Hand-over note, after the visit to a maker of 300 mm deposition tools.

They need a wafer handling robot: one arm on a lifting column, carried by a track in the front end of their tool. It moves single wafers between pods, aligner and load locks, round the clock, in clean air at atmospheric pressure. They expect to take 200 a year.

What they ask for:
- Wafers are 300 mm across, 0.775 mm thick and 0.13 kg, at 10 mm pitch in the pod. They may be touched only within 3 mm of the edge.
- The robot must find which pod slots are full, and know whether it holds a wafer.
- Full reach: wafer centre at least 580 mm from the turning axis.
- The aisle is narrow: it must turn with a wafer inside a radius of 265 mm, any number of turns one way.
- Lift: at least 325 mm of travel at 400 mm/s, for 10 million cycles, rated for 3.63 kg at the wrist.
- Radial moves at 0.75 m/s and 9 m/s²; a wafer set down again within 0.05 mm.
- If power or vacuum fails, neither the lift nor the wafer may drop.
- No air from inside the robot may come out on the wafer side.
- Column with its fittings, without plugged cables: at most 290 mm wide and 280 mm deep. Whole robot with the lift down: at most 780 mm high. Mass at most 45 kg.

What is given:
- The track's carriage has a flat upright face with eight M6 bolts, in two rows 112 mm apart, at 100 mm pitch.
- End effectors bolt to the wrist with six #2-56 screws on a 41.28 mm circle.
- The control cabinet gives 600 W, with 48 V servo amplifiers and 24 V. House vacuum is 85 kPa below atmosphere.

We have CNC milling and turning, sheet metal and assembly in house, and outside suppliers for castings, mouldings, plating, circuit boards, motors and catalogue parts.

---

## What the aisle and the pod demand

Two numbers shape the arm: 580 mm out, yet a 265 mm turning circle. The wafer's centre must lie about 292 mm ahead of the wrist, since half the wafer and the gripper lie between. With the wrist over the column's axis, the far rim would sweep 292.5 + 150 = 442 mm. So the wrist has to pass the axis and draw back behind it, and the links must lie at different heights.

In the pod, the gap between wafers is 10 − 0.775 = 9.2 mm. Fork and pads must pass through it.

Radial moves at 9 m/s² would need a friction coefficient of 9/9.81 = 0.92 under a loose wafer. It must be held, by its edge.

## Options weighed

| Question | Chosen | Alternative, and why it loses |
|---|---|---|
| Arm | Two equal links of 177.8 mm, stacked | Wrist stopping at the axis: 442 mm swing |
| Arm drives | Two direct drives in the turret | Gearbox: one arcminute of play is 0.19 mm at 648 mm |
| Elbow motor | In the turret, with a belt | At the elbow: 38 mm high over its windings, in a 27 mm link |
| Lift balance | Vacuum cylinder | A 17 kg counterweight takes the robot past 45 kg; none at all leaves the motor holding 203 N of its rated 280 N |
| Balance rope | Flat, 0.3 mm cords | Round 2 mm rope: sheave only 18 times its thickness, against 120 times the cord |
| Wafer hold | Spring plunger on the rim | Suction cup: touches inside the 3 mm edge |
| Lines through the joints | Slip rings and rotary vacuum unions | Cable loops: they end the turning |

## Column and lift

The backbone is one milled frame, 240 mm wide and cut from 25 mm of plate. It has the track's threads behind and two size 15 rails in front. Side posts help it carry the top plate and the skins.

Carriage, turret and arm weigh an estimated 17.1 kg. With 3.63 kg at the wrist that makes 20.7 × 9.81 = 203 N. The 50 mm cylinder gives 0.085 × 1963 mm² = 167 N, so the screw lifts 36 N plus seal drag. The motor's 0.5 N m on a 10 mm lead at 90% gives 283 N.

With the arm stretched forward, the tilting moment at the rails is about 40 N m. Over block centres 61.5 mm apart and two blocks a level, that is 325 N a block, against 11.4 kN.

The spring-applied brake of 1 N m holds 2π × 1/0.01 = 628 N, three times the load without any vacuum. A switch on the cylinder keeps the lift braked until vacuum is there.

The 162 mm turret displaces 0.0206 m² × 0.46 m/s = 9.5 l/s as it sinks. A fan blows an estimated 12 l/s out through the base's floor, so air only enters at the turret's 1 mm gap.

## Two motors on one axis

Both motor modules share one housing design. The upper motor turns the upper arm through a hollow coupling. The lower one turns a spindle inside that coupling, which ends in a 48-tooth pulley. A fixed spine in the middle carries vacuum and wires.

- **Shoulder:** hand and wafer, an estimated 0.83 kg, need 7.5 N at 9 m/s². Over 177.8 mm that is 1.3 N m. The links' inertia comes on top; the motor gives 4.3 rated and 12 peak. The arm's moment of about 18 N m, over bearing centres only 10 mm apart, is at most 1,800 N a bearing, against 11.4 kN.
- **Elbow:** 4.3 N m on a 22.9 mm pitch radius pulls 188 N. The full 12 N m would pull 524 N, more than the belt's 460 N, so current is limited to 7 N m and 305 N.
- **Wrist:** no motor. A 24-tooth pulley fixed to the upper arm drives 48 teeth on the hand, which keeps the fork on its radius.

Two elbow turns make one wrist turn, so the elbow's angle alone leaves two hand positions possible. A small Geneva vane, stepped once per relative turn, tells them apart.

Each belt has a sprung idler, locked by a screw from below. The elbow's spring sets 168 N in each run; peak torque needs half of 305, or 153 N.

## Holding the rim

The fork is 3.5 mm thick and its tip pads 3 mm, so 2.7 mm of the pod's gap remains. The wafer rests on at most 1.2 mm of its rim at the tips, and on ramps at the root. A spring presses the plunger on with 5 N; the wafer's inertia is 0.13 × 9 = 1.2 N. Vacuum on a 13.6 mm bore draws it back with 12 N against 6.3 N of spring. Plunger and stops lean 30° over the rim, which wedges it down.

Light switches tell open, gripped and empty apart. Two fibres looking at each other across the tips map the pod.

## Pieces, materials and processes

At 200 a year, cutting from stock needs no tooling, and lets rail seats and bearing bores be finished in one setting. Pockets therefore have cutter-sized corners.

| Pieces | Material | Process |
|---|---|---|
| Frame, base, posts, top plate, saddle, carriage, lift housing, connector block | Aluminium 6061-T6, anodised | Milled |
| Links, covers, bridge, hand, fork, grip cylinder, lift cylinder's foot, vane carrier | Aluminium 6061-T6 | Milled from solid |
| Turret tube, deck, cap, motor housings, hubs, spindle, coupling, torque tube, lift cylinder's tube, sheave, idler rollers, index cam | Aluminium 6061-T6 | Turned, drilled |
| 48-tooth pulleys; their clamp rings | Aluminium 6061-T6 | Turned, teeth cut; turned, drilled |
| Spine, joint posts, sheave post; idler levers | Stainless 303 | Turned, the elbow's with 24 teeth cut in its head; milled |
| Skins, cable bars | Stainless 304 | Laser-cut; skins rolled |
| Clamp rings of the motors' and lift screw's bearings | Spring steel 301 | Laser-cut |
| Brake plate | Steel C45 | Milled, ground |
| Pads, plunger tip, vane; pistons, grip guide | Acetal | Milled; turned |
| Union glands; stems | Brass; stainless 304 | Turned; tube, bent |
| Springs | Stainless 304 | Coiled |
| Circuit boards | FR4 | Etched, assembled |

Bought: motors, brake, encoders, rails, ball screw, bearings, belts, rope, slip rings, fan, valve, switches and sensors. Preloaded bearing pairs are ordered matched to +0/−0.1 mm in width, because their seats are only 0.2 mm shorter and must clamp them.

## Wires and hoses

Motor power enters by a male 25-way connector and signals by a female 44-way one, so the cables can't be swapped. Flat cables and the grip's vacuum tube roll in a loop to the carriage. At shoulder, elbow and wrist, a bent steel stem carries vacuum through the slip ring and turns its rotor. Every link has a plug in its lead.

## Building and servicing it

1. Fit out the base, then add the frame with its rails and saddle.
2. Set in the lift drive, complete with carriage and turret tube.
3. Stack spine, motor modules and cap; add posts and top plate.
4. Fit the upper arm, then the forearm. Each belt goes in together with its joint pulley.
5. Fit the hand, whose slotted holes set the fork on its radius. Close the skins.

Belts are retensioned from below with the covers on. The right skin comes off over the air fittings.

## Check against the brief

- Reach: met, 2 × 177.8 + 292.5 = 648 mm against 580.
- Turning radius with a wafer: met, 237 mm against 265, with the wrist 206.5 mm behind the axis. Endless turning: met, as only slip rings and rotary unions cross the joints.
- Lift: met, 362 mm at 460 mm/s, which is 2,760 rpm, against 325 at 400. The drive carries 3.63 kg; arm droop under it is to be tested.
- 10 million cycles: to be tested, chiefly the rope and the balance piston's O-ring. The ring slides 2 × 0.325 m × 10 million = 6,500 km; its wear has to be worked out with the maker, and a low-wear seal or a change interval set if it falls short.
- Radial speed: met; 0.75 m/s needs 242°/s at the elbow with the wrist over the axis, and its full 1,000 only in the last 11 mm before full stretch. Acceleration: to be tested.
- 0.05 mm: to be tested. It is 77 µrad at full reach, or about 4 µm on the ring scale. The elbow's scale sits at the motor, so it doesn't see belt stretch. The links alone grow 0.008 mm a kelvin, so drift while warming up has to be worked out too.
- Pod pitch: 2.7 mm left, from which the arm's droop comes off; to be tested. Edge contact: met, 1.2 mm of the 3 allowed. Pod mapping and wafer sensing: provided, to be tested.
- Power or vacuum loss: met for the wafer and for the lift at rest; how far the lift slides when braked from full speed is to be tested. The arm has no brake; it coasts against its shorted motor phases.
- Air: to be tested at full lift speed. Missed at the gripper: each grip pushes 138 mm² × 5 mm = 0.7 cm³ out along the plunger's rod, beside the wafer. The cylinder's front needs a rod seal and a vent led away from the wafer side.
- Size: met, 258 × 253 mm against 290 × 280, and 705 mm high against 780. Mass: met, 38.6 kg against 45.
- Track and wrist bolts: met, with eight M6 threads in rows 112 mm apart at 100 mm pitch, and six #2-56 on 41.28 mm.
- 600 W: rated shaft power is 145 + 75 + 75 = 295 W; losses are to be tested. At peak torque and full speed together the drives would take 405 + 209 + 122 = 736 W, so the controller must limit their sum.

Accepted weak spots: the elbow gives up 5 N m of its motor's peak, and the lift stands still without vacuum.

Still open: plain acetal pads don't drain static charge. Pads and plunger tip need a dissipative grade and a path to earth.

design.py (build123d, millimetres) builds the pieces and their assembly, and ends with product, the parts list, where each made piece names the folder of its shop programs. Its other words: bodies: what moves as one, the first standing still; joins: how the copies of a body hold; joints: a tree, each at 0 in the pose drawn; flexible: thin and springy; stops: copies that meet at the end of a range; couples: gears, screws, belts and cables; followers: pushed along until they touch; springs: their two ends; cables: drawn only; order: each copy with the way it comes from, and how far; show: about six seconds of the product at work; stands: false if it is held, hung or bolted down; mounted: what a wall, door or bench holds; pushed: stays until it is moved on; yearly: how many are made in a year; spec: the ratings, loads, sizes and flows of such a product; drives: what moves each axis; tools: tool points with their payload; unit: two parts of one bought reducer or screw. Part 1 of 4:

FILE: design.py
"""Track-mounted robot for 300 mm wafers: a vacuum-balanced lift, two coaxial direct drives, a belted two-link arm and an edge-grip fork."""
import functools
import math

from build123d import *


ARM_ANGLE = 184  # upper arm, from +x
ELBOW_ANGLE = 109  # forearm, from the upper arm
WRIST_ANGLE = 180 - ELBOW_ANGLE / 2  # the fork stays on a radius of the column
STROKE = 361.95

# ---- Fits
SLIP = 0.02  # off a shaft or pilot that is pushed in
BOND = 0.05  # play of a bonded seat
TIGHT = 0.02  # interference of a press fit
SEAT = 0.03  # play of a small bearing that is bonded into its wheel
NIP = 0.2  # a seat is this much shorter than its bearing pair, so that the screws clamp the rings; the pairs are bought matched in width
LEAD_IN = 0.5
SQUEEZE = 0.11  # of the cord of the balance's greased piston ring: light, so that it drags little, yet the thinnest cord still seals
PITCH = {1.6: 0.35, 2: 0.4, 2.184: 0.454, 2.5: 0.45, 3: 0.5, 4: 0.7, 5: 0.8, 6: 1, 7: 1}  # 2.184 is #2-56 UNC
TAP_DRILL = {1.6: 1.25, 2: 1.6, 2.184: 1.75, 2.5: 2.05, 3: 2.5, 4: 3.3, 5: 4.2, 6: 5, 7: 6}
CLEAR = {1.6: 1.8, 2: 2.4, 2.184: 2.6, 3: 3.4, 4: 4.5, 5: 5.5, 6: 6.6}
COUNTERBORE = {2: 4.3, 3: 6, 4: 7.5, 5: 9.5}
CAP_HEAD = {2: (3.8, 1.5), 2.184: (3.56, 2), 3: (5.5, 2.5), 4: (7, 3), 5: (8.5, 4), 6: (10, 5)}  # head, key
FLAT_HEAD = {1.6: (3, 0.9), 2: (4.48, 1.3), 3: (6.72, 2)}
STUD = {3: 4, 5: 6, 7: 6}  # thread length of a fitting

# ---- Column
COLUMN_D = 246.89  # over the top plate
SKIN_R, SKIN_T = 121, 1
INNER_R = SKIN_R - SKIN_T
BACK = 130  # the flat back, which bolts to the track's carriage
BASE_H, BASE_FLOOR = 62, 8
FRAME_H = 488
PLATE_Z, PLATE_T = BASE_H + FRAME_H, 24
TURRET_D, TURRET_GAP = 162, 1
SEAM_ANGLE, SCREW_ANGLE = 18, 21  # the front skin's edges and screws, ahead of the column's sides
SKIN_GAP = 0.2
SKIN_ROW = [24 + 50 * k for k in range(10)]  # above the base
SIDE_ROW = [24 + 150 * k for k in range(4)]
SIDE_SCREW_Y = (42.5, 124)
POST_X, POST_FRONT, POST_REAR, POST_WALL, POST_FLANGE = 88, -52, 48, 5, 20
DUCT_Y = (-12, 36)  # cable way up each post
POST_TOP = {1: ([(106, -31), (106, 31)], (99, 26)), -1: ([(-94, -28), (-94, 42)], (-101, -19))}  # screws and dowel: right, left
POST_FOOT = {side: ([(side * 94, -28), (side * 94, 42)], (side * 107, -20)) for side in (1, -1)}
FRAME_TOP = [(-111, 121), (-69, 112), (69, 112), (111, 121)]
FRAME_TOP_DOWELS = [(-99, 110), (99, 110)]  # a round pin and a diamond pin
PLATE_PIN_L, PLATE_PIN_SEAT, DIAMOND_LAND, DIAMOND_WAIST = 30, 8, 0.8, 3.6
FRAME_FOOT, FRAME_SINK = [(x, 123.5) for x in (-100, -40, 40, 100)], 40
FRAME_FOOT_DOWELS = [(-70, 123.5), (70, 123.5)]
FRAME_FRONT, FRAME_RIB, FRAME_FLOOR, FRAME_RELIEF = 105, 115, 124, 76
TRACK_HOLES = [(x, BACK, z) for x in (-56, 56) for z in (100, 200, 300, 400)]  # M6, for the track's carriage
PORT_Y, PORT_Z, PORT_HOLE = 25, (45, 62.5, 80), 13  # exhaust, grip vacuum and balance vacuum, above the base; the skin comes off over them
PORT_THREAD = (5, 5, 7)
BLOCK_X, BLOCK_FRONT, BLOCK_REAR = 124, -32, 56  # connector block
BLOCK_SCREWS = [(y, z) for y in (-24, 44) for z in (9, 53)]
SOCKET_Y, SOCKET_Z, SOCKET_PITCH = 10, (21, 41), 47  # D-sub shell size 3: motor power below, signals above
BAY_Y = (-14, 36)
BOARD_AT, BOARD_SIZE, BOARD_HOLES, BOARD_CORNER, BOARD_T, STANDOFF = (-7, 20), (146, 46), (136, 36), 2, 1.6, 8
VALVE_AT, SWITCH_AT, UNIT_PITCH = (62, -30), (52, -62), 26  # grip valve and vacuum switch
VALVE_H, VALVE_PORTS, SWITCH_H, SWITCH_PORTS = 20, (-13, 0, 13), 14, (-8, 8)
PLUGS = {"controller": (21, 0), "turret": (23, -14), "hall": (39, 17), "brake": (26, 17), "lower limit": (-11, 17), "balance": (-23, 17), "upper limit": (-35, 17),
         "vacuum": (-4, -17), "valve": (-16, -17), "fan": (-30, -17), "lift power": (56, -10), "lift motor": (56, 10)}
FAN_AT, FAN_SIZE, FAN_H, FAN_PITCH, FAN_BORE = (-12, -52), 92, 25, 82.5, 88  # blows the column's air out through the floor
VENT_W, VENT_PITCH, VENT_COUNT = 8, 11, 8
LOOP_X, LOOP_Z, CLAMP_Z, CLAMP_Y = (110.5, 91, 49), 330, 310, (-18, 42)  # the flat cable's three legs, its top and its tie

# ---- Lift
OVERTRAVEL = 4  # past each end of the stroke to the buffer; metal would meet 10 further on
RAIL_X, RAIL_Y, RAIL_W, RAIL_H, RAIL_L, RAIL_PITCH = 28, 118, 15, 15, 510, 60
RAIL_Z = [FRAME_H / 2 + RAIL_PITCH * (k - 3.5) for k in range(8)]
GUIDE_H, GUIDE_W, GUIDE_L, GUIDE_STEEL, GUIDE_HOLES = 28, 34, 61.4, 39.4, 26
GUIDE_Z = (93.5, 155)
SADDLE_Y = RAIL_Y - GUIDE_H
SADDLE_W, SADDLE_WEB, SADDLE_FRONT, SADDLE_Z, SADDLE_TOP = 94, 8, 46, 72, 174
CARRIAGE_Z, CARRIAGE_T, CARRIAGE_GAP = 131, 25, 0.5  # it stands clear of the saddle's web, so that its dowels alone place it
CARRIAGE_SCREWS, CARRIAGE_DOWELS = [(-28, 56), (0, 60), (28, 56)], [(-40, 52), (40, 52)]
WINDOW_R, WINDOW_REAR, BARB_AT = 62, 26, (LOOP_X[2], 32)  # the cables rise through the carriage's window, the vacuum between two barbs
CARRIAGE_BOARD_Z, CARRIAGE_BOARD_SIZE, CARRIAGE_BOARD_HOLES = 101, (90, 50), [(x, y) for x in (-28, 28) for y in (-20, 8)]
CARRIAGE_PLUGS = {"flat cable": (0, 6), "shoulder hall": (-35, 19.5), "elbow hall": (-20.5, 19.5), "vane": (-8, 19.5), "slip ring": (5.5, 19.5), "shoulder reader": (20, 19.5),
                  "elbow reader": (33, 19.5), "lift reader": (-37, -6), "shoulder power": (16, -7), "shoulder motor": (16, -19), "elbow power": (-4, -7), "elbow motor": (-4, -19)}
TIE_AT = (60, -sum(CLAMP_Y) / 2)  # the bar under the carriage, to which the flat cable's moving end is tied
SCREW_AT, SCREW_D, SCREW_LEAD = (83, 83), 16, 10
NUT_D, NUT_L, NUT_FLANGE, NUT_PCD, NUT_ANGLES = 28, 57, 10, 38, (-45, 0, 45, 135, 180, 225)  # DIN 69051 flange nut, form B
LIFT_SQUARE, LIFT_CORNER, LIFT_BOLTS, LIFT_PLATE_T, LIFT_H = 68, 9, 53, 6, 50
LIFT_DOWELS = [(-20, -30), (30, 19)]  # clear of the base's well
LIFT_SEAT = 46  # the drive stands in a pocket of the base
LIFT_Z = LIFT_SEAT + LIFT_PLATE_T  # underside of the motor housing
LIFT_STATOR_Z, LIFT_BEARING_Z, LIFT_RING_PCD = LIFT_Z + 12, LIFT_Z + 32, 35
TOP_BEARING_Z = PLATE_Z + 8
LIFT_MOTOR = dict(od=60, stack=10, coil=4.5, gap_d=43, bore=33, rim=1.8, slots=18, poles=20)
BRAKE_D, BRAKE_L, BRAKE_PCD = 56, 29, 48
BUFFER_D, BUFFER_H, BUFFER_STUD, LOW_BUFFER, HIGH_BUFFER = 20, 25, 15, (0, 64), (75, 56)  # it takes the 4 J of a runaway in 9 mm
WELL_Z, WELL_X, WELL_REAR = SADDLE_Z - OVERTRAVEL - BUFFER_H, 50, 119  # saddle and rail blocks overrun into a well in the base, and the blocks into the top plate
LIMIT_X, LIMIT_PITCH, LIMIT_PAST = -51, 10, 1.5  # a limit switch sees a rail block's steel this far past the stroke's end, ahead of the buffer
LIMITS = [(LIMIT_X, RAIL_Y, GUIDE_Z[0] - GUIDE_STEEL / 2 - LIMIT_PAST - BASE_H), (LIMIT_X, FRAME_FRONT, GUIDE_Z[1] + GUIDE_STEEL / 2 + STROKE + LIMIT_PAST - BASE_H)]
BALANCE_AT, BALANCE_D, BALANCE_BORE, BALANCE_L = (-88, 83), 55, 50, 420  # 85 kPa on this bore carries 17 kg
FOOT_SQUARE, FOOT_BOLTS, FOOT_T, FOOT_SPIGOT = 62, 51, 8, 8
FOOT_BARB, FOOT_SWITCH, BALANCE_SWITCH_L = (10, 0), (-6, 0), 24
PISTON_Z, PISTON_L, BALANCE_CORD, STUD_H = 456, 26, 3, 12
WIRE_W, WIRE_T = 16, 1  # a flat wire rope, of fine steel cords side by side in TPU, which lasts on a small sheave
FERRULE_W, FERRULE_T = WIRE_W + 2, 3  # the cords are swaged into one at each end
SHEAVE_D, SHEAVE_Z = 37, 522
SHEAVE_RIM, SHEAVE_GROOVE, SHEAVE_FLANGE = SHEAVE_D + 2, WIRE_W + 1, 1.5
SHEAVE_X = BALANCE_AT[0] + SHEAVE_D / 2
KEEPER_ANGLE, KEEPER_DEPTH = 110, 9  # a pin over the sheave's rim keeps a slack wire in its groove
ANCHOR_Z = 93.5

# ---- Turret; a motor module's sizes count from its housing's underside
TUBE_Z, TUBE_L, TUBE_WALL = CARRIAGE_Z + CARRIAGE_T, 242, 3.5
REGISTER_D, REGISTER_H, TURRET_PCD = 139, 3, 150.5
DECK_Z, DECK_T = TUBE_Z + TUBE_L, 6
DECK_BOSS_D, DECK_BOSS_L = 28, 21  # under the deck, so that the spine is bonded over two diameters
MODULE_H, MODULE_TURN = 99, 30
MODULE_Z = (DECK_Z + DECK_T, DECK_Z + DECK_T + MODULE_H)  # elbow motor, shoulder motor
CAP_Z, CAP_H = MODULE_Z[1] + MODULE_H, 26
ARM_MOTOR = dict(od=115, stack=25, coil=6.5, gap_d=87, bore=72, rim=2.8, slots=24, poles=28)
RECESS_H, STATOR_Z, BEARING_Z = 52, 54, 92
MAIN_BORE, MAIN_OD, MAIN_W = 60, 78, 10
BEARING_TOP = BEARING_Z + 2 * MAIN_W  # the matched rings stand against each other, so their preload is the ground-in one
HUB_TOP, HUB_PCD, HUB_BORE, HUB_SHOULDER = BEARING_TOP - 2, 51, 42, 65
HUB_SEAT_Z = HUB_TOP + 8.5  # under the heads of the hub's screws
RING_PCD, RING_HEEL, WAY_R, WAY_D = 86, 91, 64, 9
SCALE_Z, SCALE_D, SCALE_BORE, SCALE_T = 36, 112, 80, 2
READER_X, READER_Z = 61.5, 28
READER_SCREWS = [(READER_X, -8), (READER_X, 8)]  # the tap's chuck clears the recess's wall
COUPLING_D, COUPLING_PCD, COUPLING_PILOT = 82, 71, 2
SPINDLE_D, SPINDLE_BORE, SPINDLE_PCD = 38, 26, 32
SPINE_D, SPINE_BORE, TORQUE_D, TORQUE_BORE, TORQUE_FLAT = 16, 12, 22, 18, 10.4
PIN_R, PIN_D, PIN_L, LOCK_R, CAM_Z, CAM_BODY_Z, CAM_FLANGE = 25.5, 2, 14, 24.5, 16.3, 24, 3  # the Geneva driver under the elbow's rotor
CAM_NOTCH, CAM_NOTCH_R, CAM_SCREWS = 14, 27.5, [(0, -35.5), (0, 35.5)]
VANE_R, VANE_STAR, VANE_FLAG, VANE_H, VANE_BOSS, VANE_PLAY = 32, 11, 18, 5.8, 0.3, 0.1
INDEX_Z, INDEX_T, INDEX_HUB_H, VANE_ANGLE = 6, 8, 16, 55  # the vane's carrier; it is stepped outside the elbow's usual moves
BEAM_SCREWS = [(-54.5, -7), (-54.5, 7)]

# ---- Links; a link's heights count from its underside
LINK, LINK_W, LINK_H, LINK_GAP = 177.8, 57.15, 27, 1
LINK_STEP = LINK_H + LINK_GAP
ARM_Z = CAP_Z + CAP_H + LINK_GAP
FLOOR, JOINT_PAD, JOINT_PAD_X, COVER_T, ROOM_R = 5, 6, 135, 2.5, 25.5  # the floor is thicker round a joint's post
COVER_Z, BOSS_Z, BOSS_D, COVER_BOSS_D, BOSS_SINK, COVER_RIM = LINK_H - COVER_T, 17.5, 9, 7, 7, 1.5
RIM_RELIEF = 0.25  # the forearm's cover seats on its bosses alone
ARM_BOSSES = [(72, -53), (72, 53), (143, 11)]
FOREARM_BOSSES = [(30, -21.5), (58, 21.5), (143, -21.5), (143, 11)]  # on both sides, so that the cover closes the channel against twist
ARM_LAND, ARM_CHANNEL, BRIDGE_Z, BRIDGE_T, BRIDGE_R, BRIDGE_PITCH = 8, 27.5, BOSS_Z, 4, 18, 104
TOOTH_PITCH, BIG_TEETH, SMALL_TEETH = 3, 48, 24
TOOTH_DEPTH, TOOTH_TIP, TOOTH_FLANK, GROOVE_R = 1.1, 1.5, 25, 0.75  # belt profile AT3; the grooves are cut to the same flanks, without a gap
BELT_LAND, BELT_BACK, BELT_W = 0.205, 0.6, 8
TEETH_Z, TEETH_H = 8.5, 8.5
SPINDLE_CLOCK, POST_CLOCK = -2, -6  # turn of the driving teeth at which each belt's runs hold whole teeth, with the fork on its radius
STEADY_BORE, STEADY_OD = 45, 55  # bearing 6709 takes the belt's pull off the spindle
PULLEY_D, PULLEY_PILOT, PULLEY_PCD = 47, 30, 37.2
WRIST_PCD, WRIST_TRIM = 41.28, 0.45  # end effector face: six #2-56; their slots let the fork be set on its radius
JOINT_BORE, JOINT_OD, JOINT_W = 20, 32, 7  # bearing 71804
JOINT_TOP = TEETH_Z + 2 * JOINT_W
POST_Z, POST_SHOULDER, POST_PCD, POST_BORE, POST_MOUTH, CABLE_SLOT_Z = 6.5, 23.5, 13.4, 7.5, 1.1, 3.5
CAPSULE_D, CAPSULE_L = 12.5, 14  # through-bore slip ring
GLAND_L, GLAND_BARB, GLAND_BORE, GLAND_SEAT, GLAND_LEAD_Y = 5, 4, 1.3, (3.6, 1.3), -3.8  # under it, the rotary vacuum union: a stem that turns in an O-ring
STEM_D, STEM_WALL, STEM_BEND, STEM_RISE, STEM_DROP, STEM_L, STEM_SLOT = 2, 0.3, 4, 5, 17.5, 48, 2.1  # rise and drop count from the slip ring's top
SHOULDER_RING_Z, BRIDGE_DOG, FOREARM_DOG = 18, (12.5, 17), (24, 31)  # a slotted dog on the next link turns each stem, and the stem the slip ring's rotor
LEAD_PLUG_AT, LEAD_PLUG, LEAD_PLUG_L = (63, 8), (9, 9, 3.5), 6
ROLLER_D, ROLLER_Z, ROLLER_TRAVEL, LEVER_T = 20, 9.5, 2.5, 3  # the roller's travel takes up 1 mm of belt each way
LEVER_PIVOT, LEVER_LOCK, LEVER_SEAT, IDLER_SPRING_Z = (-40, 6), (-17, 6), (18, 3), 13.5  # from the roller
LEVER_LOCK_H, LUG_W, LOCK_SINK = 6, 13, 2.4
IDLER_Y = {"upper": -13.9, "fore": -9.9}  # the roller's centre, with belts of 168 and 156 teeth

# ---- Hand; x counts from the wrist, z from its underside
WAFER_X, WAFER_D, WAFER_SEAT = 292.5, 300, 1.6  # SEMI M1 300 mm wafer; its underside above the fork
HAND_W, HAND_WIDE, HAND_H, HAND_SPLIT = 58.5, 81, 20, 8
HAND_REAR, HAND_CORNER, HAND_SEAM, HAND_FLARE, HAND_FRONT_R, HAND_CHIN = -30.5, -25, 100, 110, 157, 132
HAND_ROUND, HAND_ROUND_END, HAND_ROOM, HAND_FLOOR, HAND_CEILING = 6, 89, 24.5, 3, 18.5
FORK_T, FORK_ROOT, FORK_KNEE, FORK_TIP, FORK_HALF, TINE_HALF = 3.5, 141, 380, 424, 93.4, 79.5
FORK_THROAT, FORK_THROAT_R, TINE_NECK, TINE_HEEL = 262, 33, 409, (388, 62)
FORK_TOP = HAND_SPLIT + FORK_T
COVER_SCREWS = [(x, y) for x in (-22, 92) for y in (-23.5, 23.5)]
FORK_SCREWS = [(x, side * y) for x, y in ((107, 24), (124, 33)) for side in (-1, 1)]
FORK_DOWELS = [(126, -8), (126, 8)]
FIBRE_WAY = [(HAND_SEAM - 3, 16.5), (118, 16.5), (150, 36), (385, 80), (404, 87), (418, 87), (418, TINE_HALF - 2)]
FIBRE_GROOVE, EDGE_AT, EDGE_L = (1.6, 1.4), (143, 12.5), 16  # two fibre heads in the window look up at the wafer's rim
PAD_H, PAD_RAMP, PAD_LAND = 3, 3, 8  # height, ramp angle, ramp length
LIP, STOP_FOOT, RAMP_TOP = 30, 0.3, -1.2  # the stops and the plunger lean over the rim by that angle, and so wedge it down; a tip pad's flat, from the rim
PAD_Y = (FORK_HALF + TINE_HALF) / 2
PAD_AT = (WAFER_X + math.sqrt((WAFER_D / 2) ** 2 - PAD_Y ** 2), PAD_Y)  # where the wafer's rim meets a tip pad
PAD_SCREWS = [(416.5, 90.3), (421, 85)]
ROOT_PAD_X, ROOT_PAD_Y, ROOT_PAD, ROOT_PAD_H, ROOT_LAND = 137.5, 19, (12, 9), WAFER_SEAT + 0.1, 4.2
GRIP_Z, GRIP_STROKE, GRIP_OVERRUN = 10.65, 7, 2  # without a wafer the plunger runs on by the overrun
TIP_X, TIP_REAR, TIP_W, TIP_TOP, TIP_NOTCH = 145.3, 90.6, 6, 15.35, (101.5, 105.5)
GRIP_X, GRIP_L, GRIP_W, GRIP_BORE, GRIP_SEAT_X, GRIP_PISTON_X, GRIP_PISTON_L = 44, 38, 26, 13.6, 49, 69, 9
GRIP_RING, GRIP_CORD, GRIP_FLOAT = 12, 1, 0.15  # a floating ring: larger than the bore, and this clear of its groove's floor
GRIP_PORT_Z, GUIDE_FLANGE = 14.5, 1
GRIP_SCREWS = [(52, -10), (74, 10)]
GRIP_BEAMS, GRIP_BEAM_Z, GRIP_LUGS = (89.5, 96), 14, 11.5  # the plunger shades the first on a wafer and open, the second on a wafer and empty
AMPLIFIER_X, AMPLIFIER_SCREWS = 32, [(32, -16), (32, 16)]
HAND_PLUG_AT = (63, 21)

UP, DOWN, RIGHT, LEFT, REAR, FRONT = (0, 0, 1), (0, 0, -1), (1, 0, 0), (-1, 0, 0), (0, 1, 0), (0, -1, 0)
STAND = (Align.CENTER, Align.CENTER, Align.MIN)


# ---------------------------------------------------------------- features
def polar(r, angle):
    return r * math.cos(math.radians(angle)), r * math.sin(math.radians(angle))


def circle_of(pcd, count, start=0):
    return [polar(pcd / 2, start + 360 * k / count) for k in range(count)]


def corners(pitch_x, pitch_y, centre=(0, 0)):
    return [(centre[0] + i * pitch_x / 2, centre[1] + j * pitch_y / 2) for i in (-1, 1) for j in (-1, 1)]


def level(points, z):
    return [(x, y, z) for x, y in points]


def facing(points, way=UP):
    """A place at each point, with its z pointing that way."""
    return [Location(Plane(p, z_dir=way)) for p in points]


def drill(cutter, points, way=UP):
    """Sinks the cutter into faces that look that way."""
    add([place * cutter for place in facing(points, way)], mode=Mode.SUBTRACT)


def profile(*steps):
    """A turned outline from (diameter, z) or (diameter, z, chamfer), as (radius, z)."""
    points, out = [Vector(s[0] / 2, s[1]) for s in steps], []
    for k, (step, p) in enumerate(zip(steps, points)):
        near = (points[k - 1], points[(k + 1) % len(points)])
        out += [p + (q - p).normalized() * step[2] for q in near] if len(step) > 2 else [p]
    return [(round(p.X, 4), round(p.Y, 4)) for p in out]


def turned(outline):
    with BuildPart() as part:
        with BuildSketch(Plane.XZ):
            Polygon(*outline, align=None)
        revolve(axis=Axis.Z)
    return part.part


def stepped(*steps):
    """A hole from (diameter, depth) steps, the widest first; a third number chamfers that step's mouth."""
    outline, top = [(0, 0)], 0
    for d, depth, *lead in steps:
        outline += [(d / 2 + lead[0], -top), (d / 2, -top - lead[0])] if lead else [(d / 2, -top)]
        outline.append((d / 2, -depth))
        top = depth
    return turned(outline + [(0, -top)])


def tapped(d, depth):
    return stepped((d, depth), (TAP_DRILL[d], depth + round(2 * PITCH[d], 1)))


def counterbored(d, sink, through):
    return stepped((COUNTERBORE[d], sink), (CLEAR[d], through))


def countersunk(d, through):
    return stepped((CLEAR[d], through, (FLAT_HEAD[d][0] - CLEAR[d]) / 2))


def ring(outer, inner, height, z=0, edge=0.2):
    return profile((inner, z, edge), (outer, z, edge), (outer, z + height, edge), (inner, z + height, edge))


def panel(x0, x1, y0, y1, r):
    """A rectangle with round corners."""
    with BuildSketch() as sketch:
        with Locations(((x0 + x1) / 2, (y0 + y1) / 2)):
            RectangleRounded(abs(x1 - x0), abs(y1 - y0), r)
    return sketch.sketch


def rounded(*points):
    """A polygon from (x, y) or (x, y, corner radius)."""
    with BuildSketch() as sketch:
        with BuildLine():
            Polyline(*[p[:2] for p in points], close=True)
        make_face()
        for p in points:
            if len(p) > 2:
                fillet(sketch.vertices().sort_by_distance(p[:2])[0], p[2])
    return sketch.sketch


def both_sides(half):
    """An outline that is symmetric about x, from its +y half."""
    return [(p[0], -p[1], *p[2:]) for p in half if p[1]] + half[::-1]


def build_up(sketch, z0, z1, plane=Plane.XY, mode=Mode.ADD):
    extrude(plane.offset(z0) * sketch, amount=z1 - z0, dir=plane.z_dir, mode=mode)


def pocket(sketch, z0, z1, plane=Plane.XY):
    build_up(sketch, z0, z1, plane, Mode.SUBTRACT)


def discs(d, points):
    with BuildSketch() as sketch:
        with Locations(*points):
            Circle(d / 2)
    return sketch.sketch


def slots(width, *places):
    """Slots from (x, y, length between centres, angle)."""
    with BuildSketch() as sketch:
        for x, y, length, angle in places:
            with Locations((x, y)):
                SlotCenterToCenter(length, width, rotation=angle)
    return sketch.sketch


def around(centre, points):
    return [(centre[0] + x, centre[1] + y) for x, y in points]


def dee(r):
    """The column's section: round in front, flat behind."""
    with BuildSketch() as sketch:
        with BuildLine():
            ThreePointArc((-r, 0), (0, -r), (r, 0))
            Polyline((r, 0), (r, BACK), (-r, BACK), (-r, 0))
        make_face()
    return sketch.sketch


def link_outline(r0, r1):
    """Two circles a link apart, and their tangents."""
    lean = 90 - math.degrees(math.asin((r0 - r1) / LINK))
    (x0, y0), (x1, y1) = polar(r0, lean), polar(r1, lean)
    with BuildSketch() as sketch:
        with BuildLine():
            ThreePointArc((x0, y0), (-r0, 0), (x0, -y0))
            Line((x0, -y0), (LINK + x1, -y1))
            ThreePointArc((LINK + x1, -y1), (LINK + r1, 0), (LINK + x1, y1))
            Line((LINK + x1, y1), (x0, y0))
        make_face()
    return sketch.sketch


def pitch_r(teeth):
    return teeth * TOOTH_PITCH / (2 * math.pi)


def pulley_od(teeth):
    return round(2 * (pitch_r(teeth) - BELT_LAND), 2)


def tooth_half(height):
    """Half the width of a belt tooth at that height above its tip."""
    return TOOTH_TIP / 2 + height * math.tan(math.radians(TOOTH_FLANK))


def groove_apex(teeth):
    """The radius at which a groove's flanks would meet."""
    return pulley_od(teeth) / 2 - TOOTH_DEPTH - TOOTH_TIP / 2 / math.tan(math.radians(TOOTH_FLANK))


def grooves(teeth, start=0):
    """The belt's teeth seat on both flanks; the root is round where a hobbed one is flat"""
    mouth, half = pulley_od(teeth) / 2 + 0.1, tooth_half(TOOTH_DEPTH + 0.1)
    groove = rounded((groove_apex(teeth), 0, GROOVE_R), (mouth, -half), (mouth, half))
    with BuildSketch() as sketch:
        with PolarLocations(0, teeth, start):
            add(groove)
    return sketch.sketch


def on_skin(angle, r, z):
    """A point at that angle ahead of the column's right side."""
    return (*polar(r, -angle), z)


# ---------------------------------------------------------------- column
def make_base():
    with BuildPart() as base:
        build_up(dee(SKIN_R), 0, BASE_H)
        with BuildSketch() as room:  # for the board, the fan, the valve and the cables
            Circle(SKIN_R - 8)
            with Locations((0, -40)):
                Rectangle(2 * POST_X - 4, 170, mode=Mode.INTERSECT)
            fillet(room.vertices().filter_by(lambda v: abs(v.X) > POST_X - 3), 8)
            add(panel(60, INNER_R - POST_WALL, *BAY_Y, 8))
            for side in (-1, 1):
                add(panel(side * 19, side * 41, 20, 94, 8))
                add(panel(side * 19, side * 101, 72, 94, 8))
            with Locations(SCREW_AT):
                Circle(BRAKE_D / 2 + 3)
        pocket(room.sketch, BASE_FLOOR, BASE_H)
        pocket(panel(SOCKET_Y - 22, SOCKET_Y + 22, SOCKET_Z[0] - 8, SOCKET_Z[1] + 8, 4), INNER_R - POST_WALL - 5, SKIN_R, Plane.YZ)
        pocket(panel(SOCKET_Y - 27, SOCKET_Y + 27, SOCKET_Z[0] - 8, SOCKET_Z[1] + 8, 4), SKIN_R - 2, SKIN_R, Plane.YZ)  # clears the jack posts' studs
        pocket(panel(-WELL_X, WELL_X, SADDLE_FRONT - 12, WELL_REAR, 8), WELL_Z, BASE_H)
        pocket(Pos(*SCREW_AT) * square(LIFT_SQUARE + 1, LIFT_CORNER), LIFT_SEAT, BASE_H)
        pocket(panel(SCREW_AT[0] - 19, SCREW_AT[0] + 1, 30, 60, 8), LIFT_SEAT, BASE_H)  # the lift motor's leads
        rows = [VENT_PITCH * (k - (VENT_COUNT - 1) / 2) for k in range(VENT_COUNT)]
        pocket(slots(VENT_W, *[(FAN_AT[0], FAN_AT[1] + y, 2 * round(math.sqrt(((FAN_BORE - VENT_W) / 2) ** 2 - y ** 2)), 0) for y in rows]), 0, BASE_FLOOR)
        posts = POST_FOOT[1][0] + POST_FOOT[-1][0]
        drill(counterbored(4, BASE_H - 12, BASE_H), level(posts, 0), DOWN)
        drill(counterbored(5, FRAME_SINK, BASE_H), level(FRAME_FOOT, 0), DOWN)
        drill(counterbored(5, LIFT_SEAT - 12, LIFT_SEAT), level(corners(LIFT_BOLTS, LIFT_BOLTS, SCREW_AT), 0), DOWN)
        drill(stepped((4 - TIGHT, 6), (3.8, 8)), level(FRAME_FOOT_DOWELS + [POST_FOOT[1][1], POST_FOOT[-1][1]], BASE_H) + level(around(SCREW_AT, LIFT_DOWELS), LIFT_SEAT))
        drill(tapped(4, 12), level(corners(FOOT_BOLTS, FOOT_BOLTS, BALANCE_AT), BASE_H))
        drill(tapped(6, BUFFER_STUD + 1.5), level([LOW_BUFFER], WELL_Z))
        drill(stepped((4, BASE_FLOOR)), level(corners(FAN_PITCH, FAN_PITCH, FAN_AT), BASE_FLOOR))
        units = [(x + side * UNIT_PITCH / 2, y) for x, y in (VALVE_AT, SWITCH_AT) for side in (-1, 1)]
        drill(stepped((3, BASE_FLOOR)), level(corners(*BOARD_HOLES, BOARD_AT) + units, BASE_FLOOR))
        drill(tapped(3, 10), [(SKIN_R, y, z) for y, z in BLOCK_SCREWS], RIGHT)
    return base.part


def make_connector_block():
    with BuildPart() as block:
        build_up(rounded((SKIN_R - 10, BLOCK_FRONT), (BLOCK_X, BLOCK_FRONT), (BLOCK_X, BLOCK_REAR), (SKIN_R - 10, BLOCK_REAR)), 0, BASE_H)
        pocket(dee(SKIN_R), 0, BASE_H)
        for z in SOCKET_Z:
            pocket(panel(SOCKET_Y - 21, SOCKET_Y + 21, z - 5.7, z + 5.7, 3), SKIN_R - 10, BLOCK_X, Plane.YZ)
        drill(stepped((3, 10)), [(BLOCK_X, SOCKET_Y + side * SOCKET_PITCH / 2, z) for z in SOCKET_Z for side in (-1, 1)], RIGHT)
        drill(countersunk(3, 10), [(BLOCK_X, y, z) for y, z in BLOCK_SCREWS], RIGHT)
    return block.part


def keeper_at(y, z=0):
    across, up = polar(SHEAVE_RIM / 2 + 2, KEEPER_ANGLE)
    return SHEAVE_X + across, y, SHEAVE_Z + up + z


def make_frame():
    """The backbone, cut from one plate: rail seats in front, the track's face behind"""
    face = Plane.XZ  # its normal is -y
    channel = RAIL_X + GUIDE_W / 2 + 2
    with BuildPart() as frame:
        with Locations((0, (FRAME_FRONT + BACK) / 2)):
            Box(2 * INNER_R, BACK - FRAME_FRONT, FRAME_H, align=STAND)
        pocket(panel(-channel, channel, -20, FRAME_H + 20, 9), -FRAME_RIB, -FRAME_FRONT, face)
        for side in (-1, 1):
            pocket(panel(side * (RAIL_X - RAIL_W / 2), side * channel, -20, FRAME_H + 20, 9), -RAIL_Y, -FRAME_FRONT, face)
            pocket(panel(side * (channel - 22), side * (INNER_R + 20), -20, FRAME_RELIEF, 9), -RAIL_Y, -FRAME_FRONT, face)
            pocket(panel(side * 62, side * 110, 22, FRAME_H - 42, 9), -FRAME_FLOOR, -FRAME_FRONT, face)
            drill(tapped(3, 6), [(side * INNER_R, SIDE_SCREW_Y[1], z) for z in SIDE_ROW], (side, 0, 0))
        drill(tapped(4, 7.5), [(side * RAIL_X, RAIL_Y, z) for side in (-1, 1) for z in RAIL_Z], FRONT)
        drill(tapped(3, 7), [(x, y, z + side * LIMIT_PITCH / 2) for x, y, z in LIMITS for side in (-1, 1)], FRONT)
        drill(tapped(5, 12), [(SHEAVE_X, FRAME_FRONT, SHEAVE_Z - BASE_H)], FRONT)
        drill(stepped((3 - TIGHT, KEEPER_DEPTH), (2.8, KEEPER_DEPTH + 2)), [keeper_at(FRAME_FRONT, -BASE_H)], FRONT)
        drill(tapped(6, 12), TRACK_HOLES, REAR)
        drill(tapped(5, 13), level(FRAME_TOP, FRAME_H))
        drill(stepped((4 - TIGHT, 9)), level(FRAME_TOP_DOWELS, FRAME_H))
        drill(tapped(5, 15), level(FRAME_FOOT, 0), DOWN)
        drill(stepped((4.02, 8)), level(FRAME_FOOT_DOWELS, 0), DOWN)
    return frame.part


@functools.cache
def post_body():
    """The right post before the holes that differ from the left one's: it carries the top plate and the skins, and ducts the cables"""
    with BuildPart() as post:
        build_up(dee(INNER_R), 0, FRAME_H)
        build_up(rounded((POST_X, POST_FRONT), (SKIN_R, POST_FRONT), (SKIN_R, POST_REAR), (POST_X, POST_REAR)), 0, FRAME_H, mode=Mode.INTERSECT)
        pocket(panel(*DUCT_Y, -20, FRAME_H - POST_FLANGE, 7), POST_X, INNER_R - POST_WALL, Plane.YZ)
        pocket(panel(-38, -22, POST_FLANGE, FRAME_H - POST_FLANGE, 7), POST_X, POST_X + 14, Plane.YZ)
        drill(tapped(3, 5.5), [on_skin(SCREW_ANGLE, INNER_R + 0.1, z) for z in SKIN_ROW], on_skin(SCREW_ANGLE, 1, 0))
        drill(tapped(3, 6), [(INNER_R, SIDE_SCREW_Y[0], z) for z in SIDE_ROW], RIGHT)
        drill(tapped(4, 10), level(POST_FOOT[1][0], 0), DOWN)
        drill(stepped((4.02, 8)), level([POST_FOOT[1][1]], 0), DOWN)
    return post.part


def post_top_holes(side):
    drill(tapped(4, 10), level(POST_TOP[side][0], FRAME_H))
    drill(stepped((4 - TIGHT, 9)), level([POST_TOP[side][1]], FRAME_H))


def make_right_post():
    with BuildPart() as post:
        add(post_body())
        post_top_holes(1)
        for z, d in zip(PORT_Z, PORT_THREAD):
            drill(stepped((d, POST_WALL)), [(INNER_R, PORT_Y, z)], RIGHT)
        drill(tapped(3, 8), [(POST_X, y, CLAMP_Z - BASE_H) for y in CLAMP_Y], LEFT)
    return post.part


def make_left_post():
    with BuildPart() as post:
        add(mirror(post_body(), Plane.YZ, mode=Mode.PRIVATE))
        post_top_holes(-1)
    return post.part


def make_cable_bar():
    """The flat cable is tied to one at each end of its rolling loop"""
    with BuildPart() as clamp:
        build_up(panel(CLAMP_Y[0] - 5, CLAMP_Y[1] + 5, -6, 6, 3), 0, 2)
        drill(stepped((CLEAR[3], 2)), [(y, 0, 2) for y in CLAMP_Y])
    return clamp.part


def make_top_plate():
    with BuildPart() as plate:
        build_up(dee(COLUMN_D / 2), 0, PLATE_T)
        chamfer(plate.edges().group_by(Axis.Z)[-1], 0.8)
        drill(stepped((TURRET_D + 2 * TURRET_GAP, PLATE_T, 0.8)), [(0, 0, PLATE_T)])
        pocket(panel(-31, 31, 104, 121, 3), PLATE_T - 0.5, PLATE_T)  # field for the rating plate
        drill(counterbored(5, 10, PLATE_T), level(FRAME_TOP, PLATE_T))
        drill(counterbored(4, 12, PLATE_T), level(POST_TOP[1][0] + POST_TOP[-1][0], PLATE_T))
        drill(stepped((4.02, PLATE_T)), level(FRAME_TOP_DOWELS + [POST_TOP[1][1], POST_TOP[-1][1]], PLATE_T))
        sunk = TOP_BEARING_Z - PLATE_Z  # the ball nut overruns into it
        drill(stepped((NUT_D + 4, sunk), (26, sunk + 9.5, LEAD_IN), (20, sunk + 13)), level([SCREW_AT], 0), DOWN)  # floating bearing 6000
        pocket(panel(-WELL_X, WELL_X, SADDLE_Y - 3, WELL_REAR, 7.5), 0, 12.5)
        drill(tapped(6, BUFFER_STUD + 1.5), level([HIGH_BUFFER], 0), DOWN)
    return plate.part


def make_front_skin():
    a, b = -SEAM_ANGLE, SEAM_ANGLE - 180
    with BuildPart() as skin:
        with BuildSketch(Plane.XY.offset(SKIN_GAP)):
            with BuildLine():
                ThreePointArc(polar(SKIN_R, a), (0, -SKIN_R), polar(SKIN_R, b))
                Line(polar(SKIN_R, b), polar(INNER_R, b))
                ThreePointArc(polar(INNER_R, b), (0, -INNER_R), polar(INNER_R, a))
                Line(polar(INNER_R, a), polar(SKIN_R, a))
            make_face()
        extrude(amount=FRAME_H - 2 * SKIN_GAP, dir=UP)
        for angle in (SCREW_ANGLE, 180 - SCREW_ANGLE):
            drill(stepped((CLEAR[3], 3)), [on_skin(angle, SKIN_R + 1, z) for z in SKIN_ROW], on_skin(angle, 1, 0))
    return skin.part


SIDE_ANGLE = SEAM_ANGLE - 0.2  # leaves a hairline at the seam


def side_skin():
    with BuildPart() as skin:
        with BuildSketch(Plane.XY.offset(SKIN_GAP)):
            with BuildLine():
                ThreePointArc((SKIN_R, 0), polar(SKIN_R, -SIDE_ANGLE / 2), polar(SKIN_R, -SIDE_ANGLE))
                Line(polar(SKIN_R, -SIDE_ANGLE), polar(INNER_R, -SIDE_ANGLE))
                ThreePointArc(polar(INNER_R, -SIDE_ANGLE), polar(INNER_R, -SIDE_ANGLE / 2), (INNER_R, 0))
                Polyline((INNER_R, 0), (INNER_R, BACK), (SKIN_R, BACK), (SKIN_R, 0))
            make_face()
        extrude(amount=FRAME_H - 2 * SKIN_GAP, dir=UP)
        drill(stepped((CLEAR[3], SKIN_T)), [(SKIN_R, y, z) for y in SIDE_SCREW_Y for z in SIDE_ROW], RIGHT)
    return skin.part


def make_right_skin():
    with BuildPart() as skin:
        add(side_skin())
        drill(stepped((PORT_HOLE, SKIN_T)), [(SKIN_R, PORT_Y, z) for z in PORT_Z], RIGHT)
    return skin.part


def make_left_skin():
    with BuildPart() as skin:
        add(mirror(side_skin(), Plane.YZ, mode=Mode.PRIVATE))
    return skin.part


def bare_board(size, holes):
    with BuildPart() as board:
        build_up(panel(-size[0] / 2, size[0] / 2, -size[1] / 2, size[1] / 2, BOARD_CORNER), 0, BOARD_T)
        drill(stepped((3.2, BOARD_T)), level(holes, BOARD_T))
    return board.part


def make_interconnect_board():
    return bare_board(BOARD_SIZE, corners(*BOARD_HOLES))


def make_carriage_board():
    """The flat cables and the turret's leads plug into it, behind the front skin"""
    return bare_board(CARRIAGE_BOARD_SIZE, CARRIAGE_BOARD_HOLES)


# ---------------------------------------------------------------- lift
def square(size, r):
    return panel(-size / 2, size / 2, -size / 2, size / 2, r)


def make_brake_plate():
    """Closes the lift motor; the brake's disc rubs on its ground underside."""
    with BuildPart() as plate:
        build_up(square(LIFT_SQUARE, LIFT_CORNER), 0, LIFT_PLATE_T)
        drill(stepped((16, LIFT_PLATE_T)), [(0, 0, LIFT_PLATE_T)])
        drill(stepped((CLEAR[5], LIFT_PLATE_T)), level(corners(LIFT_BOLTS, LIFT_BOLTS), LIFT_PLATE_T))
        drill(stepped((3, LIFT_PLATE_T)), level(circle_of(BRAKE_PCD, 3, 90), LIFT_PLATE_T))
        drill(stepped((4.02, LIFT_PLATE_T)), level(LIFT_DOWELS, LIFT_PLATE_T))
    return plate.part


def make_lift_housing():
    stator, bearings = LIFT_STATOR_Z + LIFT_MOTOR["stack"] - LIFT_Z, LIFT_BEARING_Z - LIFT_Z
    with BuildPart() as housing:
        build_up(square(LIFT_SQUARE, LIFT_CORNER), 0, LIFT_H)
        drill(stepped((LIFT_MOTOR["od"] + BOND, stator, LEAD_IN), (58, bearings + NIP), (28, bearings + 16, LEAD_IN), (23, LIFT_H)), [(0, 0, 0)], DOWN)
        pocket(panel(-14, -4, -LIFT_SQUARE, -20, 4), 0, 7)  # the leads' way out
        drill(tapped(5, 14), level(corners(LIFT_BOLTS, LIFT_BOLTS), 0), DOWN)
        drill(stepped((4.02, 7), (3.8, 9)), level(LIFT_DOWELS, 0), DOWN)
        drill(tapped(3, 7), level(circle_of(LIFT_RING_PCD, 4, 45), bearings + NIP), DOWN)
    return housing.part


def clamp_ring(outer, inner, holes, cutter):
    """Holds a bearing pair's outer rings against their shoulder; it springs by the nip as its screws are drawn up."""
    with BuildPart() as clamp:
        build_up(discs(outer, [(0, 0)]), 0, 2)
        pocket(discs(inner, [(0, 0)]), 0, 2)
        drill(cutter, level(holes, 0), DOWN)
    return clamp.part


def make_lift_bearing_ring():
    return clamp_ring(43, 23, circle_of(LIFT_RING_PCD, 4, 45), stepped((CLEAR[3], 2)))


LIFT_HUB_L = LIFT_BEARING_Z - LIFT_STATOR_Z + 2
LIFT_HUB = profile((12, 0, 0.3), (LIFT_MOTOR["bore"] - BOND, 0, LEAD_IN), (LIFT_MOTOR["bore"] - BOND, 14), (36, 14), (36, 16), (17, 16), (17, LIFT_HUB_L, 0.3), (12, LIFT_HUB_L, 0.3))


def make_lift_rotor_hub():
    with BuildPart() as hub:
        add(turned(LIFT_HUB))
        Box(7.2, 3, LIFT_HUB_L, align=(Align.MIN, Align.CENTER, Align.MIN), mode=Mode.SUBTRACT)  # keyway for DIN 6885 3 x 3
    return hub.part


GUIDE_SCREWS = [p for side in (-1, 1) for z in GUIDE_Z for p in corners(GUIDE_HOLES, GUIDE_HOLES, (side * RAIL_X, z))]
LIFT_READER_SCREWS = [(0, 110), (0, 136)]


def make_saddle():
    """Joins the four rail blocks; the carriage stands on its ledge."""
    web = SADDLE_Y - SADDLE_WEB
    with BuildPart() as saddle:
        build_up(rounded((SADDLE_FRONT, SADDLE_Z), (SADDLE_Y, SADDLE_Z), (SADDLE_Y, SADDLE_TOP), (web, SADDLE_TOP), (web, CARRIAGE_Z), (SADDLE_FRONT, CARRIAGE_Z)), -SADDLE_W / 2, SADDLE_W / 2, Plane.YZ)
        drill(counterbored(4, SADDLE_Y - SADDLE_FRONT - 3.5, SADDLE_Y - SADDLE_FRONT), [(x, SADDLE_FRONT, z) for x, z in GUIDE_SCREWS], FRONT)
        drill(tapped(6, 15), level(CARRIAGE_SCREWS, CARRIAGE_Z))
        drill(stepped((4 - TIGHT, 6), (3.8, 8)), level(CARRIAGE_DOWELS, CARRIAGE_Z))
        drill(tapped(3, 7), [(x, SADDLE_FRONT, CARRIAGE_BOARD_Z + y) for x, y in CARRIAGE_BOARD_HOLES], FRONT)
        drill(tapped(3, 6), [(x, SADDLE_Y, z) for x, z in LIFT_READER_SCREWS], REAR)
        drill(tapped(4, 9), [(-SADDLE_W / 2, BALANCE_AT[1], ANCHOR_Z)], LEFT)
    return saddle.part


NUT_HOLES = [polar(NUT_PCD / 2, angle) for angle in NUT_ANGLES]


def make_carriage():
    """Carries the turret; the ball nut lifts it by its ear, and a pad there meets the upper buffer."""
    x, y = SCREW_AT
    rear = SADDLE_Y - SADDLE_WEB - CARRIAGE_GAP
    with BuildPart() as carriage:
        with BuildSketch() as outline:
            Circle(TURRET_D / 2)
            add(rounded((-40, 40), (40, 40), (56, 30), (x + 25, y - 17, 10), (x + 25, y + 20, 7), (x - 25, y + 20, 7), (x - 25, rear, 8), (-32, rear, 10), polar(TURRET_D / 2, 130)))
            fillet(outline.vertices().sort_by_distance(polar(TURRET_D / 2, 30))[0], 8)
        extrude(amount=CARRIAGE_T, dir=UP)
        build_up(discs(REGISTER_D - BOND, [(0, 0)]), CARRIAGE_T, CARRIAGE_T + REGISTER_H)
        build_up(discs(BUFFER_D - 1, [HIGH_BUFFER]), CARRIAGE_T, CARRIAGE_T + REGISTER_H)
        chamfer(carriage.edges().group_by(Axis.Z)[-1], LEAD_IN)
        with BuildSketch() as window:  # the cables rise through it
            Circle(WINDOW_R)
            with Locations((0, 100 + WINDOW_REAR)):
                Rectangle(200, 200, mode=Mode.SUBTRACT)
            fillet(window.vertices().group_by(Axis.Y)[-1], 12)
        pocket(window.sketch, 0, CARRIAGE_T + REGISTER_H)
        drill(stepped((NUT_D + 0.5, CARRIAGE_T)), level([SCREW_AT], CARRIAGE_T))
        drill(stepped((5, CARRIAGE_T)), level(around(SCREW_AT, NUT_HOLES), 0), DOWN)
        drill(stepped((4.02, 7), (3.8, 9)), level(CARRIAGE_DOWELS, 0), DOWN)
        drill(stepped((5, 8), (TAP_DRILL[5], 20)), level([BARB_AT], 0), DOWN)
        drill(stepped((3, CARRIAGE_T + REGISTER_H - 20)), level([BARB_AT], CARRIAGE_T + REGISTER_H))
        drill(stepped((11, 13), (CLEAR[6], CARRIAGE_T + REGISTER_H)), level(CARRIAGE_SCREWS, CARRIAGE_T + REGISTER_H))
        drill(tapped(3, 7.5), [(TIE_AT[0], TIE_AT[1] + v, 0) for v in CLAMP_Y], DOWN)
        drill(counterbored(4, 14, CARRIAGE_T), level(circle_of(TURRET_PCD, 6), 0), DOWN)
    return carriage.part


def make_balance_foot():
    with BuildPart() as foot:
        build_up(square(FOOT_SQUARE, 5), 0, FOOT_T)
        build_up(discs(BALANCE_BORE - 0.1, [(0, 0)]), FOOT_T, FOOT_T + FOOT_SPIGOT)
        chamfer(foot.edges().group_by(Axis.Z)[-1], LEAD_IN)
        drill(stepped((40, FOOT_SPIGOT)), [(0, 0, FOOT_T + FOOT_SPIGOT)])
        drill(stepped((7, FOOT_T)), level([FOOT_BARB], FOOT_T))
        drill(stepped((5, FOOT_T)), level([FOOT_SWITCH], FOOT_T))
        drill(stepped((CLEAR[4], FOOT_T)), level(corners(FOOT_BOLTS, FOOT_BOLTS), FOOT_T))
    return foot.part


BALANCE_MOUTH = [(BALANCE_BORE, BALANCE_L - 1.5), (BALANCE_BORE + 0.8, BALANCE_L)]  # a 15 degree lead-in for the ring
BALANCE_TUBE = profile((BALANCE_BORE, 0), (BALANCE_D, 0), (BALANCE_D, BALANCE_L), *BALANCE_MOUTH[::-1])


def make_balance_tube():
    """Honed cylinder tube, open at the top: vacuum under the piston pulls the wire."""
    return turned(BALANCE_TUBE)


def ring_groove(bore, cord):
    return round(bore - 2 * cord * (1 - SQUEEZE), 2)


PISTON_D, PISTON_SEAL_Z, PISTON_GROOVE = BALANCE_BORE - 0.3, 10, ring_groove(BALANCE_BORE, BALANCE_CORD)
BALANCE_PISTON = profile((0, 0), (PISTON_D, 0, 1), (PISTON_D, PISTON_SEAL_Z - 2), (PISTON_GROOVE, PISTON_SEAL_Z - 2), (PISTON_GROOVE, PISTON_SEAL_Z + 2), (PISTON_D, PISTON_SEAL_Z + 2),
                         (PISTON_D, PISTON_L, 1), (0, PISTON_L))


def make_balance_piston():
    with BuildPart() as piston:
        add(turned(BALANCE_PISTON))
        drill(tapped(5, 15), [(0, 0, PISTON_L)])
    return piston.part


SHEAVE_MIDDLE = 3.5  # the wire runs over the middle of the bearing
TREAD_D, TREAD = SHEAVE_D - WIRE_T, (SHEAVE_MIDDLE - SHEAVE_GROOVE / 2, SHEAVE_MIDDLE + SHEAVE_GROOVE / 2)
SHEAVE_REAR, SHEAVE_FRONT = TREAD[0] - SHEAVE_FLANGE, TREAD[1] + SHEAVE_FLANGE

SHEAVE = profile((18, SHEAVE_REAR), (SHEAVE_RIM, SHEAVE_REAR, 0.3), (SHEAVE_RIM, TREAD[0]), (TREAD_D, TREAD[0]), (TREAD_D, TREAD[1]), (SHEAVE_RIM, TREAD[1]),
                 (SHEAVE_RIM, SHEAVE_FRONT, 0.3), (22 + SEAT, SHEAVE_FRONT, 0.3), (22 + SEAT, 0), (18, 0))
SHEAVE_STAND = FRAME_FRONT - BALANCE_AT[1] - SHEAVE_MIDDLE
SHEAVE_POST = profile((CLEAR[5], 0), (14, 0, 0.3), (14, SHEAVE_STAND - 3, 0.3), (12, SHEAVE_STAND - 3), (12, SHEAVE_STAND), (8 - SLIP / 2, SHEAVE_STAND), (8 - SLIP / 2, SHEAVE_STAND + 6.8, 0.3), (CLEAR[5], SHEAVE_STAND + 6.8))


def make_sheave():
    return turned(SHEAVE)


def make_sheave_post():
    return turned(SHEAVE_POST)


# ---------------------------------------------------------------- turret
SPIGOT_D, TUBE_BORE, TUBE_FLANGE = REGISTER_D - BOND, TURRET_D - 2 * TUBE_WALL, 18
TURRET_TUBE = profile((REGISTER_D, 0, LEAD_IN), (TURRET_D, 0, 0.2), (TURRET_D, TUBE_L, 0.2), (REGISTER_D, TUBE_L, LEAD_IN),
                      (REGISTER_D, TUBE_L - TUBE_FLANGE), (TUBE_BORE, TUBE_L - TUBE_FLANGE), (TUBE_BORE, TUBE_FLANGE), (REGISTER_D, TUBE_FLANGE))


def make_turret_tube():
    with BuildPart() as tube:
        add(turned(TURRET_TUBE))
        drill(tapped(4, 11), level(circle_of(TURRET_PCD, 6), 0), DOWN)
        drill(tapped(4, 11), level(circle_of(TURRET_PCD, 6), TUBE_L))
    return tube.part


SPINE_FOOT, DECK_TOP, DECK_WINDOW = 15, DECK_T + REGISTER_H, 24
SPINE_DECK = profile((SPINE_FOOT, -DECK_BOSS_L, 0.3), (DECK_BOSS_D, -DECK_BOSS_L, LEAD_IN), (DECK_BOSS_D, -REGISTER_H), (SPIGOT_D, -REGISTER_H, LEAD_IN), (SPIGOT_D, 0), (TURRET_D, 0, 0.2),
                     (TURRET_D, DECK_T, 0.2), (SPIGOT_D, DECK_T), (SPIGOT_D, DECK_TOP, LEAD_IN), (17.8, DECK_TOP), (17.8, DECK_T + INDEX_Z), (SPINE_FOOT, DECK_T + INDEX_Z, 0.3))


def make_spine_deck():
    """Lies between the tube and the motors; it holds the fixed spine, and keeps the leads out at the wall."""
    with BuildPart() as deck:
        add(turned(SPINE_DECK))
        drill(stepped((CLEAR[4], DECK_T)), level(circle_of(TURRET_PCD, 6), DECK_T))
        drill(stepped((DECK_WINDOW, DECK_TOP + REGISTER_H)), level(circle_of(70, 6, 30), DECK_TOP))
        drill(stepped((WAY_D, DECK_TOP + REGISTER_H)), level(circle_of(2 * WAY_R, 6, MODULE_TURN), DECK_TOP))
        drill(tapped(3, 7), level(BEAM_SCREWS, DECK_TOP))
    return deck.part


UNION_L = CAPSULE_L + GLAND_L  # the seat that slip ring and gland share
SPINE_L = ARM_Z + SHOULDER_RING_Z - DECK_Z + DECK_BOSS_L
SPINE_NECK = DECK_BOSS_L + DECK_T + INDEX_Z + 5
SPINE = profile((SPINE_BORE, 0), (SPINE_FOOT - SLIP, 0, LEAD_IN), (SPINE_FOOT - SLIP, SPINE_NECK), (SPINE_D, SPINE_NECK), (SPINE_D, SPINE_L),
                (CAPSULE_D, SPINE_L, 0.3), (CAPSULE_D, SPINE_L - UNION_L), (SPINE_BORE, SPINE_L - UNION_L))


def make_spine():
    return turned(SPINE)


TORQUE_Z = MODULE_Z[0] + INDEX_Z + 7
TORQUE_L = ARM_Z + BRIDGE_Z + BRIDGE_T - TORQUE_Z
TORQUE_SEAT = TORQUE_D - 1
TORQUE_TUBE = profile((TORQUE_BORE, 0), (TORQUE_SEAT - BOND, 0, 0.3), (TORQUE_SEAT - BOND, INDEX_HUB_H - 7), (TORQUE_D, INDEX_HUB_H - 7), (TORQUE_D, TORQUE_L - BRIDGE_T - 1),
                      (TORQUE_D - 2 * BOND, TORQUE_L - BRIDGE_T - 1), (TORQUE_D - 2 * BOND, TORQUE_L, 0.3), (TORQUE_BORE, TORQUE_L))


def make_torque_tube():
    """Brings the upper arm's turn down to the index vane; the bridge's set screw bears on its flat."""
    with BuildPart() as tube:
        add(turned(TORQUE_TUBE))
        with Locations((TORQUE_FLAT, 0, TORQUE_L - BRIDGE_T)):
            Box(TORQUE_D, TORQUE_D, BRIDGE_T, align=(Align.MIN, Align.CENTER, Align.MIN), mode=Mode.SUBTRACT)
    return tube.part


def make_vane_carrier():
    with BuildPart() as carrier:
        build_up(rounded(*both_sides([(-16, 16, 15), (8, 16, 30), (VANE_R + 6, 6, 5)])), 0, INDEX_T)
        build_up(discs(26, [(0, 0)]), INDEX_T, INDEX_HUB_H)
        build_up(discs(6, [(VANE_R, 0)]), INDEX_T, INDEX_T + VANE_BOSS)  # the vane turns on this alone
        drill(stepped((24 + SEAT, 5, 0.3), (TORQUE_SEAT, INDEX_HUB_H)), [(0, 0, 0)], DOWN)
        drill(stepped((3, INDEX_T + VANE_BOSS)), [(VANE_R, 0, 0)], DOWN)
    return carrier.part


def make_index_vane():
    """A Geneva wheel: the pin steps it a quarter turn for each turn of the elbow, the cam's rim locks it between steps, and its two flags cut a light beam."""
    root = VANE_R - PIN_R - 0.2
    with BuildPart() as vane:
        with BuildSketch() as star:
            Circle(VANE_STAR)
            with PolarLocations(VANE_R, 4):
                Circle(LOCK_R + VANE_PLAY, mode=Mode.SUBTRACT)
            with PolarLocations(root + VANE_STAR / 2, 4, 45):
                SlotCenterToCenter(VANE_STAR, PIN_D + 2 * VANE_PLAY, mode=Mode.SUBTRACT)
        extrude(amount=VANE_H)
        with BuildSketch() as foot:
            add(star.sketch)
            RectangleRounded(2 * VANE_FLAG, 5, 1)
            fillet(foot.vertices().filter_by(lambda v: abs(abs(v.Y) - 2.5) < 0.01 and abs(v.X) < VANE_STAR), 1)
        extrude(amount=1.5)
        drill(stepped((4.1, VANE_H)), [(0, 0, VANE_H)])
    return vane.part


HUB_FACE, HUB_RECESS = SCALE_Z - 1, 62
INDEX_CAM = profile((36, CAM_Z, 0.3), (2 * LOCK_R, CAM_Z, LEAD_IN), (2 * LOCK_R, CAM_BODY_Z), (60, CAM_BODY_Z, 0.3), (60, HUB_FACE - CAM_FLANGE), (78, HUB_FACE - CAM_FLANGE, 0.3), (78, HUB_FACE),
                    (HUB_RECESS - SLIP, HUB_FACE), (HUB_RECESS - SLIP, HUB_FACE + 3, LEAD_IN), (36, HUB_FACE + 3, 0.3))


def make_index_cam():
    """Its rim is cut away round the pin, where the vane's horns swing through."""
    with BuildPart() as cam:
        add(turned(INDEX_CAM))
        pocket(discs(CAM_NOTCH, [(CAM_NOTCH_R, 0)]), CAM_Z, CAM_BODY_Z)
        seat = CAM_Z + PIN_L - CAM_BODY_Z
        drill(stepped((PIN_D + SEAT, seat), (PIN_D - 0.2, seat + 1.5)), [(PIN_R, 0, CAM_BODY_Z)], DOWN)
        drill(stepped((CLEAR[3], CAM_FLANGE)), level(CAM_SCREWS, HUB_FACE))
    return cam.part


STATOR_TOP, SLEEVE_D = STATOR_Z + ARM_MOTOR["stack"], 92
MOTOR_HOUSING = profile((REGISTER_D, 0, LEAD_IN), (TURRET_D, 0, 0.3), (TURRET_D, MODULE_H, 0.3), (SPIGOT_D, MODULE_H), (SPIGOT_D, MODULE_H + REGISTER_H, LEAD_IN),
                        (SLEEVE_D, MODULE_H + REGISTER_H), (SLEEVE_D, BEARING_TOP + 2, LEAD_IN), (73, BEARING_TOP + 2), (73, BEARING_TOP), (MAIN_OD, BEARING_TOP),
                        (MAIN_OD, BEARING_Z + NIP, LEAD_IN), (RING_HEEL, BEARING_Z + NIP), (RING_HEEL, BEARING_Z), (112, BEARING_Z), (112, STATOR_TOP), (ARM_MOTOR["od"] + BOND, STATOR_TOP),
                        (ARM_MOTOR["od"] + BOND, RECESS_H, LEAD_IN), (REGISTER_D, RECESS_H))
MODULE_FOOT = 10  # metal under the heads of its screws


def make_motor_housing():
    """One for each arm motor: stator seat and bearing seat are bored in one chucking."""
    with BuildPart() as housing:
        add(turned(MOTOR_HOUSING))
        drill(counterbored(4, MODULE_H - MODULE_FOOT, MODULE_H), level(circle_of(TURRET_PCD, 6), MODULE_H))
        drill(tapped(4, 12), level(circle_of(TURRET_PCD, 6, MODULE_TURN), MODULE_H))
        drill(stepped((WAY_D, MODULE_H + REGISTER_H - RECESS_H)), level(circle_of(2 * WAY_R, 6, MODULE_TURN), MODULE_H + REGISTER_H))
        drill(tapped(3, 7), level(circle_of(RING_PCD, 6), BEARING_Z + NIP), DOWN)
        drill(tapped(3, 7.5), level(READER_SCREWS, RECESS_H), DOWN)
    return housing.part


ROTOR_SEAT = ARM_MOTOR["bore"] - BOND
